Installers of network and audio racks often have modems, routers and small switches that have no rack ears of their own. They need a 2U vented fixed shelf for 19-inch racks. Rear posts are often missing or taken, so only the front posts may be used. One technician fits the shelf from the front aisle, holding it while starting the screws.

Equipment must not slide off the sides or rear. Warm air must rise through the floor, and cables and equipment must be tied down. Hands and cables rub over the front and rear edges. Rooms are dry, at 5 to 40 °C. The finish is light grey, and the shelf must earth itself to plated posts. Other depths will follow in smaller numbers.

We are a sheet-metal firm with cutting, punching, pressing, folding, rolling, welding, riveting and painting in house. Suppliers provide machined parts, castings, extrusions, mouldings and fasteners.

| Item | Target or limit |
|---|---|
| Volume | 4,000 a year |
| Rack face, EIA-310 / IEC 60297 | At most 482.6 x 88.1 mm; hole columns 465.1 mm apart, outer holes 76.2 mm apart |
| Opening between posts | 450 mm |
| Fixings, supplied with the rack | Four M6 screws, 12 mm washers, cage nuts |
| Static load, no permanent set | 25 kg spread over the whole floor or its rear half |
| Sideways push, whole floor loaded | 250 N |
| Loaded shelf | Stays within its 2U space |
| Equipment, width x depth x height | At least 380 x 480 x 65 mm |
| Reach behind posts | At most 650 mm |
| Rear stop | At least 10 mm high |
| Open floor area | At least 5% |
| Cable ties | 5 mm wide |
| Finished mass | At most 4.0 kg |
| Resistance to post | At most 0.1 ohm |
| Factory cost | At most 20 euros |

The designer's answer:

**What hanging from two posts does to the ears**

The equipment weighs 25 x 9.81 = 245 N, and I allow 34 N for a 3.5 kg shelf. The worst case is the load on the rear half, centred about 410 mm behind the posts. The moment is 245 x 0.41 + 34 x 0.26 = 110 N m, or 55 N m for each ear.

The rear wants to drop, so the top of each ear presses on its post and the bottom screw is pulled. The lever from the ear's top edge to that screw is 82 mm, which gives 55 / 0.082 = 670 N per screw, before prying. This pull decides the ears' metal.

Vertical load is easier. An M6 screw tightened to 3 N m clamps with about 3 / (0.2 x 0.006) = 2,500 N. At a friction coefficient of 0.15, four screws hold 1,500 N against 280 N.

**One folded sheet, or a floor between two sides**

A single folded blank would avoid welding. It loses twice. The ears must reach below the floor, and so must a front flange that stiffens it; in the flat blank both need the same metal. The whole shelf would also take the ears' thickness. At 2 mm it would weigh about 4.8 kg, over the 4.0 kg limit.

So I use a thin deck between two thicker sides. Each side is one piece: an ear folded outward, a wall, and a ledge folded inward under the deck. The body is 445 mm wide and passes the 450 mm opening. The walls stand 441 mm apart inside.

The depth is 549 mm. With 480 mm equipment this leaves 66 mm in front of the rear lip for plugs and cable bends.

**Where the floor sits in 2U**

Equipment 65 mm high leaves 23 mm of the face height for structure. I put the deck's top 12 mm above the ears' feet. That leaves about 76 mm above it and room for beams underneath.

**Ears that do not yield**

The edge of a 12 mm washer lies about 5 mm from the middle of the wall's thickness. If a 20 mm band of ear carries the pull, a 2 mm ear sees 670 x 5.05 / (20 x 2² / 6) = 254 MPa. Mild steel DC01 can yield from 140 MPa, so the sides are S355, bought as cold-forming strip S355MC. At 1.5 mm the same sum gives about 430 MPa, above its 355 MPa yield. The sides are therefore 2 mm.

The bottom screw sits lower than the deck. If the wall ended at the ledge, nothing would back the ear at that screw. So the first 28 mm of wall runs down to the ear's foot as a heel. A 4 mm relief with a round end separates heel and ledge.

Bending in the wall falls towards the rear. It keeps its full height for 342 mm, then slopes at 45 degrees to a 30 mm tail. There the rear-half load gives only about 20 MPa. The low tail saves about 0.28 kg over the pair and opens the sides to cables.

**A thin floor that stays flat**

A 1.5 mm deck without stiffeners would bring the shelf to 4.1 kg before painting, already too heavy. I use 1 mm DC01 with three channels of the same sheet underneath, 16 mm wide and 9 mm high. The front flange and rear lip act as two more cross beams.

With the load on the rear half, the rear channel takes about half of it, 123 N over the 413 mm between ledges. Its moment is 123 x 413 / 8 = 6,350 N mm. Acting with a 40 mm strip of deck, it sees about 116 MPa at the leg tips and sags 1.2 mm.

**Air, ties and edges**

One hundred slots of 30 x 6 mm at 45 degrees open 17,200 mm² of a 436 x 549 mm deck, or 7.2%. They lie in five bands of two rows. The pattern leaves unbroken strips for the channels; the narrowest, between the middle band's two rows, is 17 mm wide, for a 16 mm channel. A 5 mm tie passes the slots and the four 6.5 mm holes in each wall.

The rear lip rises 12 mm above the deck. Lip and front flange are hemmed inward, so hands and cables meet a rounded fold.

**Tooling that 4,000 a year can pay for**

A die set at, say, 40,000 euros adds 5 euros to each shelf over two years, a quarter of the cost aim, and would serve only one depth. General machines serve every depth.

- **Deck:** sheared, turret-punched, then hemmed and folded. One slot tool makes all the vents, so all slots are alike.
- **Sides:** laser-cut and folded. One blank makes both hands, folded opposite ways. The ear holes lie 3.55 mm from the bend, which needs a narrow brake die. Their 9 x 6.5 mm oblong shape takes up scatter in the folds.
- **Channels:** laser-cut strips with two folds. The 14 mm inside width admits a spot-welding electrode.

Riveting would need matching holes in both sheets and would leave heads under the equipment. Spot welds about 50 mm apart need neither. The deck laps each ledge by 11.5 mm.

For its first 28 mm the deck reaches both walls. A 20 mm MAG fillet underneath joins it to each heel and takes side loads to the ear.

After welding, the shelf is powder-coated light grey. The backs of the ears are masked so that bare steel touches the posts.

**Bought items and order of assembly**

We buy sheet, welding wire and powder. The fixings come with the rack.

1. Lay the deck face down on the jig's pins, through its two 3 mm holes.
2. Bring in the sides from left and right and locate them by their ear holes.
3. Drop the channels into the ledges' notches, which have 0.5 mm play on each face.
4. Spot-weld, then lay the two fillets.
5. Mask, coat and try the shelf in a rack gauge.

**Check against the brief**

- **Rack face:** met only at nominal, 482.2 x 88.06 mm with 80 micrometres of powder. Height has only 0.04 mm to spare, and a 100 micrometre coat uses it up. Cutting scatter comes on top, and gauging every shelf only finds the misses. Before release the ears' 87.9 mm must shrink to leave room for both.
- **Holes and opening:** met; columns 465.1 mm, outer holes 76.2 mm, body 445.2 mm coated, and about 449 mm where the ears' folds enter the opening.
- **25 kg:** to be tested. The sums give 254 MPa in the ear and 116 MPa in the rear channel, both below yield.
- **250 N sideways:** to be tested; I estimate about 215 MPa in the ear.
- **Within 2U when loaded:** to be tested. The feet start 0.5 mm inside the space, and I estimate a drop of 0.2 mm below them under the evenly spread load. The rear-half load sags more and is the case to test.
- **Equipment space:** met, 436 x 546 x 75 mm against 380 x 480 x 65 mm.
- **Reach:** met, 547 mm of the 650 mm allowed.
- **Rear stop:** met, 12 mm against 10 mm. At the sides the walls rise at least 27 mm above the deck.
- **Open area:** met, 7.2% against 5%.
- **Ties:** met; slots are about 5.8 mm wide after coating.
- **Mass:** met, 3.5 kg bare and about 3.6 kg coated.
- **Earthing:** to be tested on plated posts. Painted posts need bared patches.
- **Rooms:** dry air at 5 to 40 °C suits powder-coated steel; the bare ear backs rely on it.
- **Fitting by one technician:** to be tried. The screws go in from the front, but one hand must hold 3.6 kg centred about 260 mm behind the posts.
- **Volume:** 4,000 a year suits the chosen general machines.
- **Cost:** not costed, so the 20 euros aren't shown; material, machine time, welding, masking and coating must be added up before release. Mild steel in the deck, one blank for both sides and no dedicated dies serve it.

The light deck leaves two risks open. The rating holds only for spread loads: 25 kg on a small footprint over one channel may bow its legs. A 100 N hand load on the middle of the front edge, or sideways on a wall's top, may stress the deck locally to over 200 MPa beside a weld, where DC01 may yield. The shelf still needs a spread-load label, which isn't drawn yet, and the deck at those welds must be worked out and doubled if it yields. There are no handles or hooks; the technician must unload the shelf and hold it while undoing the screws.

design.py (build123d, millimetres) builds the pieces and their assembly, and ends with product, the parts list, where each made piece names the folder of its shop programs. Its other words: bodies: what moves as one, the first standing still; joins: how the copies of a body hold; order: each copy with the way it comes from, and how far; stands: false if it is held, hung or bolted down; mounted: what a wall, door or bench holds; carries: the load of its use; yearly: how many are made in a year; spec: the ratings, loads, sizes and flows of such a product; tools: tool points with their payload.

FILE: design.py
"""19-inch 2U vented cantilever shelf: a slotted deck on three stiffeners, welded between two sides."""
from build123d import *

# Rack face, EIA-310 / IEC 60297: within 482.6 x 88.1 when welded and coated
PANEL_W = 482
HEIGHT = 87.9
RACK_COLUMNS = 465.1
RACK_HOLE_Z = [HEIGHT / 2 + z for z in (-38.1, -6.35, 38.1)]
RACK_HOLE_L, RACK_HOLE_W = 9, 6.5  # for M6 screws in cage nuts
BODY_W = 445  # passes the 450 between the posts
DEPTH = 549
CORNER_R = 2  # on corners that hands meet

# Deck
DECK_T = 1  # sheet thickness
DECK_R = 1  # inside bend radius
DECK_W = 436  # clears the ledges' folds; along the heels the deck reaches from wall to wall
DECK_TOP = 12  # the front flange turns down from here to the foot of the ears
DECK_Z = DECK_TOP - DECK_T
LIP_H = 13
HEM_L, HEM_R = 6, 0.5  # flange and lip are hemmed inward, for hands and cables
VENT_L, VENT_W, VENT_ANGLE = 30, 6, 45
VENT_PITCH, VENT_COLUMNS = 40, 10
BAND_PITCH, BANDS, BAND_ROWS = 109.5, 5, 2
JIG_D, JIG_X, JIG_Y = 3, 209, 25  # for the pins of the welding jig

# Sides
SIDE_T = 2  # the ears alone carry the rated load
SIDE_R = 2  # inside bend radius
SIDE_BEND = SIDE_R + SIDE_T
SIDE_Z = DECK_Z - SIDE_T
INNER_W = BODY_W - 2 * SIDE_T
EAR_W = (PANEL_W - BODY_W) / 2
LEDGE_W = 16  # the flange that carries the deck
HEEL_Y = 28  # so far back the wall runs down to the ear's foot, and spreads the bottom screw's pull
RELIEF_W = 4  # between heel and ledge; its round end rises above the deck
LEDGE_Y = HEEL_Y + RELIEF_W
RELIEF_Z = SIDE_Z + SIDE_BEND
TALL_L, TAIL_H = 342, 30
TAIL_TOP = SIDE_Z + TAIL_H
TAIL_Y = TALL_L + HEIGHT - TAIL_TOP  # the wall falls at 45 degrees
TIE_D, TIE_FRONT, TIE_REAR, TIE_PITCH = 6.5, 11, 15, 40
TIE_Z = (SIDE_Z + TAIL_TOP) / 2
TIE_Y = [TIE_FRONT] + [DEPTH - TIE_REAR - TIE_PITCH * i for i in range(3)]

# Stiffeners: plain channels of deck sheet, evenly spaced under unbroken strips of the deck
RIB_L, RIB_W, RIB_H = 424, 16, 9
RIB_Y = [DEPTH / 2 + bands * BAND_PITCH for bands in (-1.5, 0, 1.5)]
NOTCH_PLAY = 0.5  # their ends lie in notches of the ledges, which locate them and space the sides
NOTCH_W = RIB_W + 2 * NOTCH_PLAY
NOTCH_X = (BODY_W - RIB_L) / 2 - NOTCH_PLAY
NOTCH_R = 1

RATED_KG = 25
SIDE_LOAD = 250  # newtons, with the rated load on the deck
DECK_STEEL = "steel DC01"
SIDE_STEEL = "structural steel S355"  # as the cold-forming strip S355MC, which folds at one thickness
FINISH = "#dcdddb paint"  # light grey powder near RAL 7035, sprayed on the weldment
# The backs of the ears are masked: bare steel bears on the posts and earths the shelf


def corners(shapes, *points):
    return [shapes.sort_by_distance(p)[0] for p in points]


def make_deck():
    half, lip_top, hem = DECK_T / 2, DECK_Z + LIP_H, HEM_R + DECK_T
    with BuildPart() as deck:
        # Right half: front flange down, rear lip up, each with its hem
        with BuildSketch(Plane.YZ):
            with BuildLine():
                sheet = FilletPolyline((half, hem), (half, DECK_Z + half), (DEPTH - half, DECK_Z + half),
                                       (DEPTH - half, lip_top - hem), radius=DECK_R + half)
                for end, way in ((sheet @ 0, -1), (sheet @ 1, 1)):
                    fold = JernArc(end, (0, way), HEM_R + half, 180)
                    Line(fold @ 1, fold @ 1 - Vector(0, way * (HEM_L - hem)))
            trace(line_width=DECK_T)
        extrude(amount=INNER_W / 2)
        # Edge, set back behind the heel
        with Locations((DECK_W / 2, HEEL_Y, 0)):
            Box(LEDGE_W, DEPTH, HEIGHT, align=Align.MIN, mode=Mode.SUBTRACT)
        hem_ends = (INNER_W / 2, 2 * hem, HEM_L), (DECK_W / 2, DEPTH - 2 * hem, lip_top - HEM_L)
        fillet(corners(deck.edges().filter_by(Axis.Y), *hem_ends), CORNER_R)
        mirror(about=Plane.YZ)
        # Vents in bands of two rows, and the jig holes
        with BuildSketch(Plane.XY.offset(DECK_Z)):
            with Locations((0, DEPTH / 2)), GridLocations(0, BAND_PITCH, 1, BANDS):
                with GridLocations(VENT_PITCH, VENT_PITCH, VENT_COLUMNS, BAND_ROWS):
                    SlotOverall(VENT_L, VENT_W, rotation=VENT_ANGLE)
            with Locations((-JIG_X, JIG_Y), (JIG_X, JIG_Y)):
                Circle(JIG_D / 2)
        extrude(amount=DECK_T, mode=Mode.SUBTRACT)
    return deck.part


def make_right_side():
    """The wall's outer face lies at x = 0."""
    with BuildPart() as side:
        # Wall, with its heel and the tie holes
        with BuildSketch(Plane.YZ) as wall:
            Polygon((SIDE_BEND, 0), (HEEL_Y, 0), (HEEL_Y, RELIEF_Z), (DEPTH, RELIEF_Z), (DEPTH, TAIL_TOP),
                    (TAIL_Y, TAIL_TOP), (TALL_L, HEIGHT), (SIDE_BEND, HEIGHT), align=None)
            fillet(corners(wall.vertices(), (HEEL_Y, 0), (DEPTH, TAIL_TOP)), CORNER_R)
            with Locations((HEEL_Y + RELIEF_W / 2, RELIEF_Z)):
                Circle(RELIEF_W / 2, mode=Mode.SUBTRACT)
            with Locations([(y, TIE_Z) for y in TIE_Y]):
                Circle(TIE_D / 2, mode=Mode.SUBTRACT)
        extrude(amount=-SIDE_T)
        # Ear, folded outward
        with BuildSketch():
            with BuildLine():
                CenterArc((SIDE_R, SIDE_BEND), SIDE_R, 180, 90)
                Polyline((SIDE_R, SIDE_T), (EAR_W, SIDE_T), (EAR_W, 0), (SIDE_R, 0))
                CenterArc((SIDE_R, SIDE_BEND), SIDE_BEND, 180, 90)
                Line((-SIDE_T, SIDE_BEND), (0, SIDE_BEND))
            make_face()
        extrude(amount=HEIGHT)
        fillet(side.edges().filter_by(Axis.Y).group_by(Axis.X)[-1], CORNER_R)
        with BuildSketch(Plane.XZ):
            with Locations([((RACK_COLUMNS - BODY_W) / 2, z) for z in RACK_HOLE_Z]):
                SlotOverall(RACK_HOLE_L, RACK_HOLE_W)
        extrude(amount=-SIDE_T, mode=Mode.SUBTRACT)
        # Ledge, folded inward under the deck
        with BuildSketch(Plane.XZ.offset(-DEPTH)):
            with BuildLine():
                CenterArc((-SIDE_BEND, RELIEF_Z), SIDE_R, 270, 90)
                Polyline((-SIDE_BEND, DECK_Z), (-LEDGE_W, DECK_Z), (-LEDGE_W, SIDE_Z), (-SIDE_BEND, SIDE_Z))
                CenterArc((-SIDE_BEND, RELIEF_Z), SIDE_BEND, 270, 90)
                Line((-SIDE_T, RELIEF_Z), (0, RELIEF_Z))
            make_face()
        extrude(amount=DEPTH - LEDGE_Y)
        # Notches for the stiffeners
        with BuildSketch(Plane.XY.offset(SIDE_Z)):
            with Locations([(-NOTCH_X, y) for y in RIB_Y]):
                RectangleRounded(LEDGE_W, NOTCH_W, NOTCH_R, align=(Align.MAX, Align.CENTER))
        extrude(amount=SIDE_T, mode=Mode.SUBTRACT)
        fillet(side.edges().filter_by(Axis.Z).group_by(Axis.X)[0], CORNER_R)
    return side.part


def make_left_side():
    return mirror(make_right_side(), about=Plane.YZ)


def make_stiffener():
    """The back, which is welded to the deck, lies at z = 0."""
    with BuildPart() as stiffener:
        with BuildSketch(Plane.YZ) as section:
            Rectangle(RIB_W, RIB_H, align=(Align.CENTER, Align.MAX))
            fillet(section.vertices().group_by(Axis.Y)[-1], DECK_R + DECK_T)
            with Locations((0, -DECK_T)):
                RectangleRounded(RIB_W - 2 * DECK_T, 2 * RIB_H, DECK_R,
                                 align=(Align.CENTER, Align.MAX), mode=Mode.SUBTRACT)
        extrude(amount=RIB_L / 2, both=True)
        fillet(stiffener.edges().filter_by(Axis.Y).group_by(Axis.Z)[0], CORNER_R)
    return stiffener.part


if __name__ == "__main__":
    assembly = Compound(children=[
        Location((-BODY_W / 2, 0, 0)) * make_left_side(),  # Left side-1
        Location((BODY_W / 2, 0, 0)) * make_right_side(),  # Right side-1
        Location((0, 0, 0)) * make_deck(),  # Deck-1
        *[Location((0, y, DECK_Z)) * make_stiffener() for y in RIB_Y],  # Stiffener
    ])

SIDES = ["Left side-1", "Right side-1"]
STIFFENERS = [f"Stiffener-{n + 1}" for n in range(len(RIB_Y))]

product = {
    "name": "19-inch 2U vented fixed rack shelf",
    "yearly": 4000,
    "pieces": {
        "Deck": {"folder": "deck", "material": DECK_STEEL, "finish": FINISH},
        "Left side": {"folder": "left_side", "material": SIDE_STEEL, "finish": FINISH},
        "Right side": {"folder": "right_side", "material": SIDE_STEEL, "finish": FINISH},
        "Stiffener": {"folder": "stiffener", "material": DECK_STEEL, "finish": FINISH},
    },
    "bodies": {"shelf": [*SIDES, "Deck-1", *STIFFENERS]},
    # Spot welds about 50 apart along ledges and channels, with one at each end and each side of a notch
    # A 20 mm MAG fillet under each front corner joins deck and heel, and takes side loads to the ear
    "joins": [["Deck-1", copy, "weld"] for copy in SIDES + STIFFENERS],
    "order": [{"put": ["Deck-1"]},
              {"put": SIDES[:1], "from": [-1, 0, 0], "travel": 30},
              {"put": SIDES[1:], "from": [1, 0, 0], "travel": 30},
              {"put": STIFFENERS, "from": [0, 0, -1], "travel": 30}],
    "stands": False,
    "mounted": SIDES,  # by the ears alone, with four M6 screws and washers that belong to the rack
    "carries": [{"on": ["Deck-1"], "newtons": round(RATED_KG * 9.81)}],  # static, spread over the deck
    "spec": {
        "size": [PANEL_W, DEPTH, HEIGHT],
        "grams": 3500,
        "rated_kg": RATED_KG,
        "loads": [{"on": "Deck-1", "newtons": SIDE_LOAD, "way": [1, 0, 0]}],
        "mates": [[side, "rack 19 2U"] for side in SIDES],
        "swap": {"pull": [0, -1, 0], "grip": "Deck-1", "tools": True},  # the four rack screws come out first
    },
}
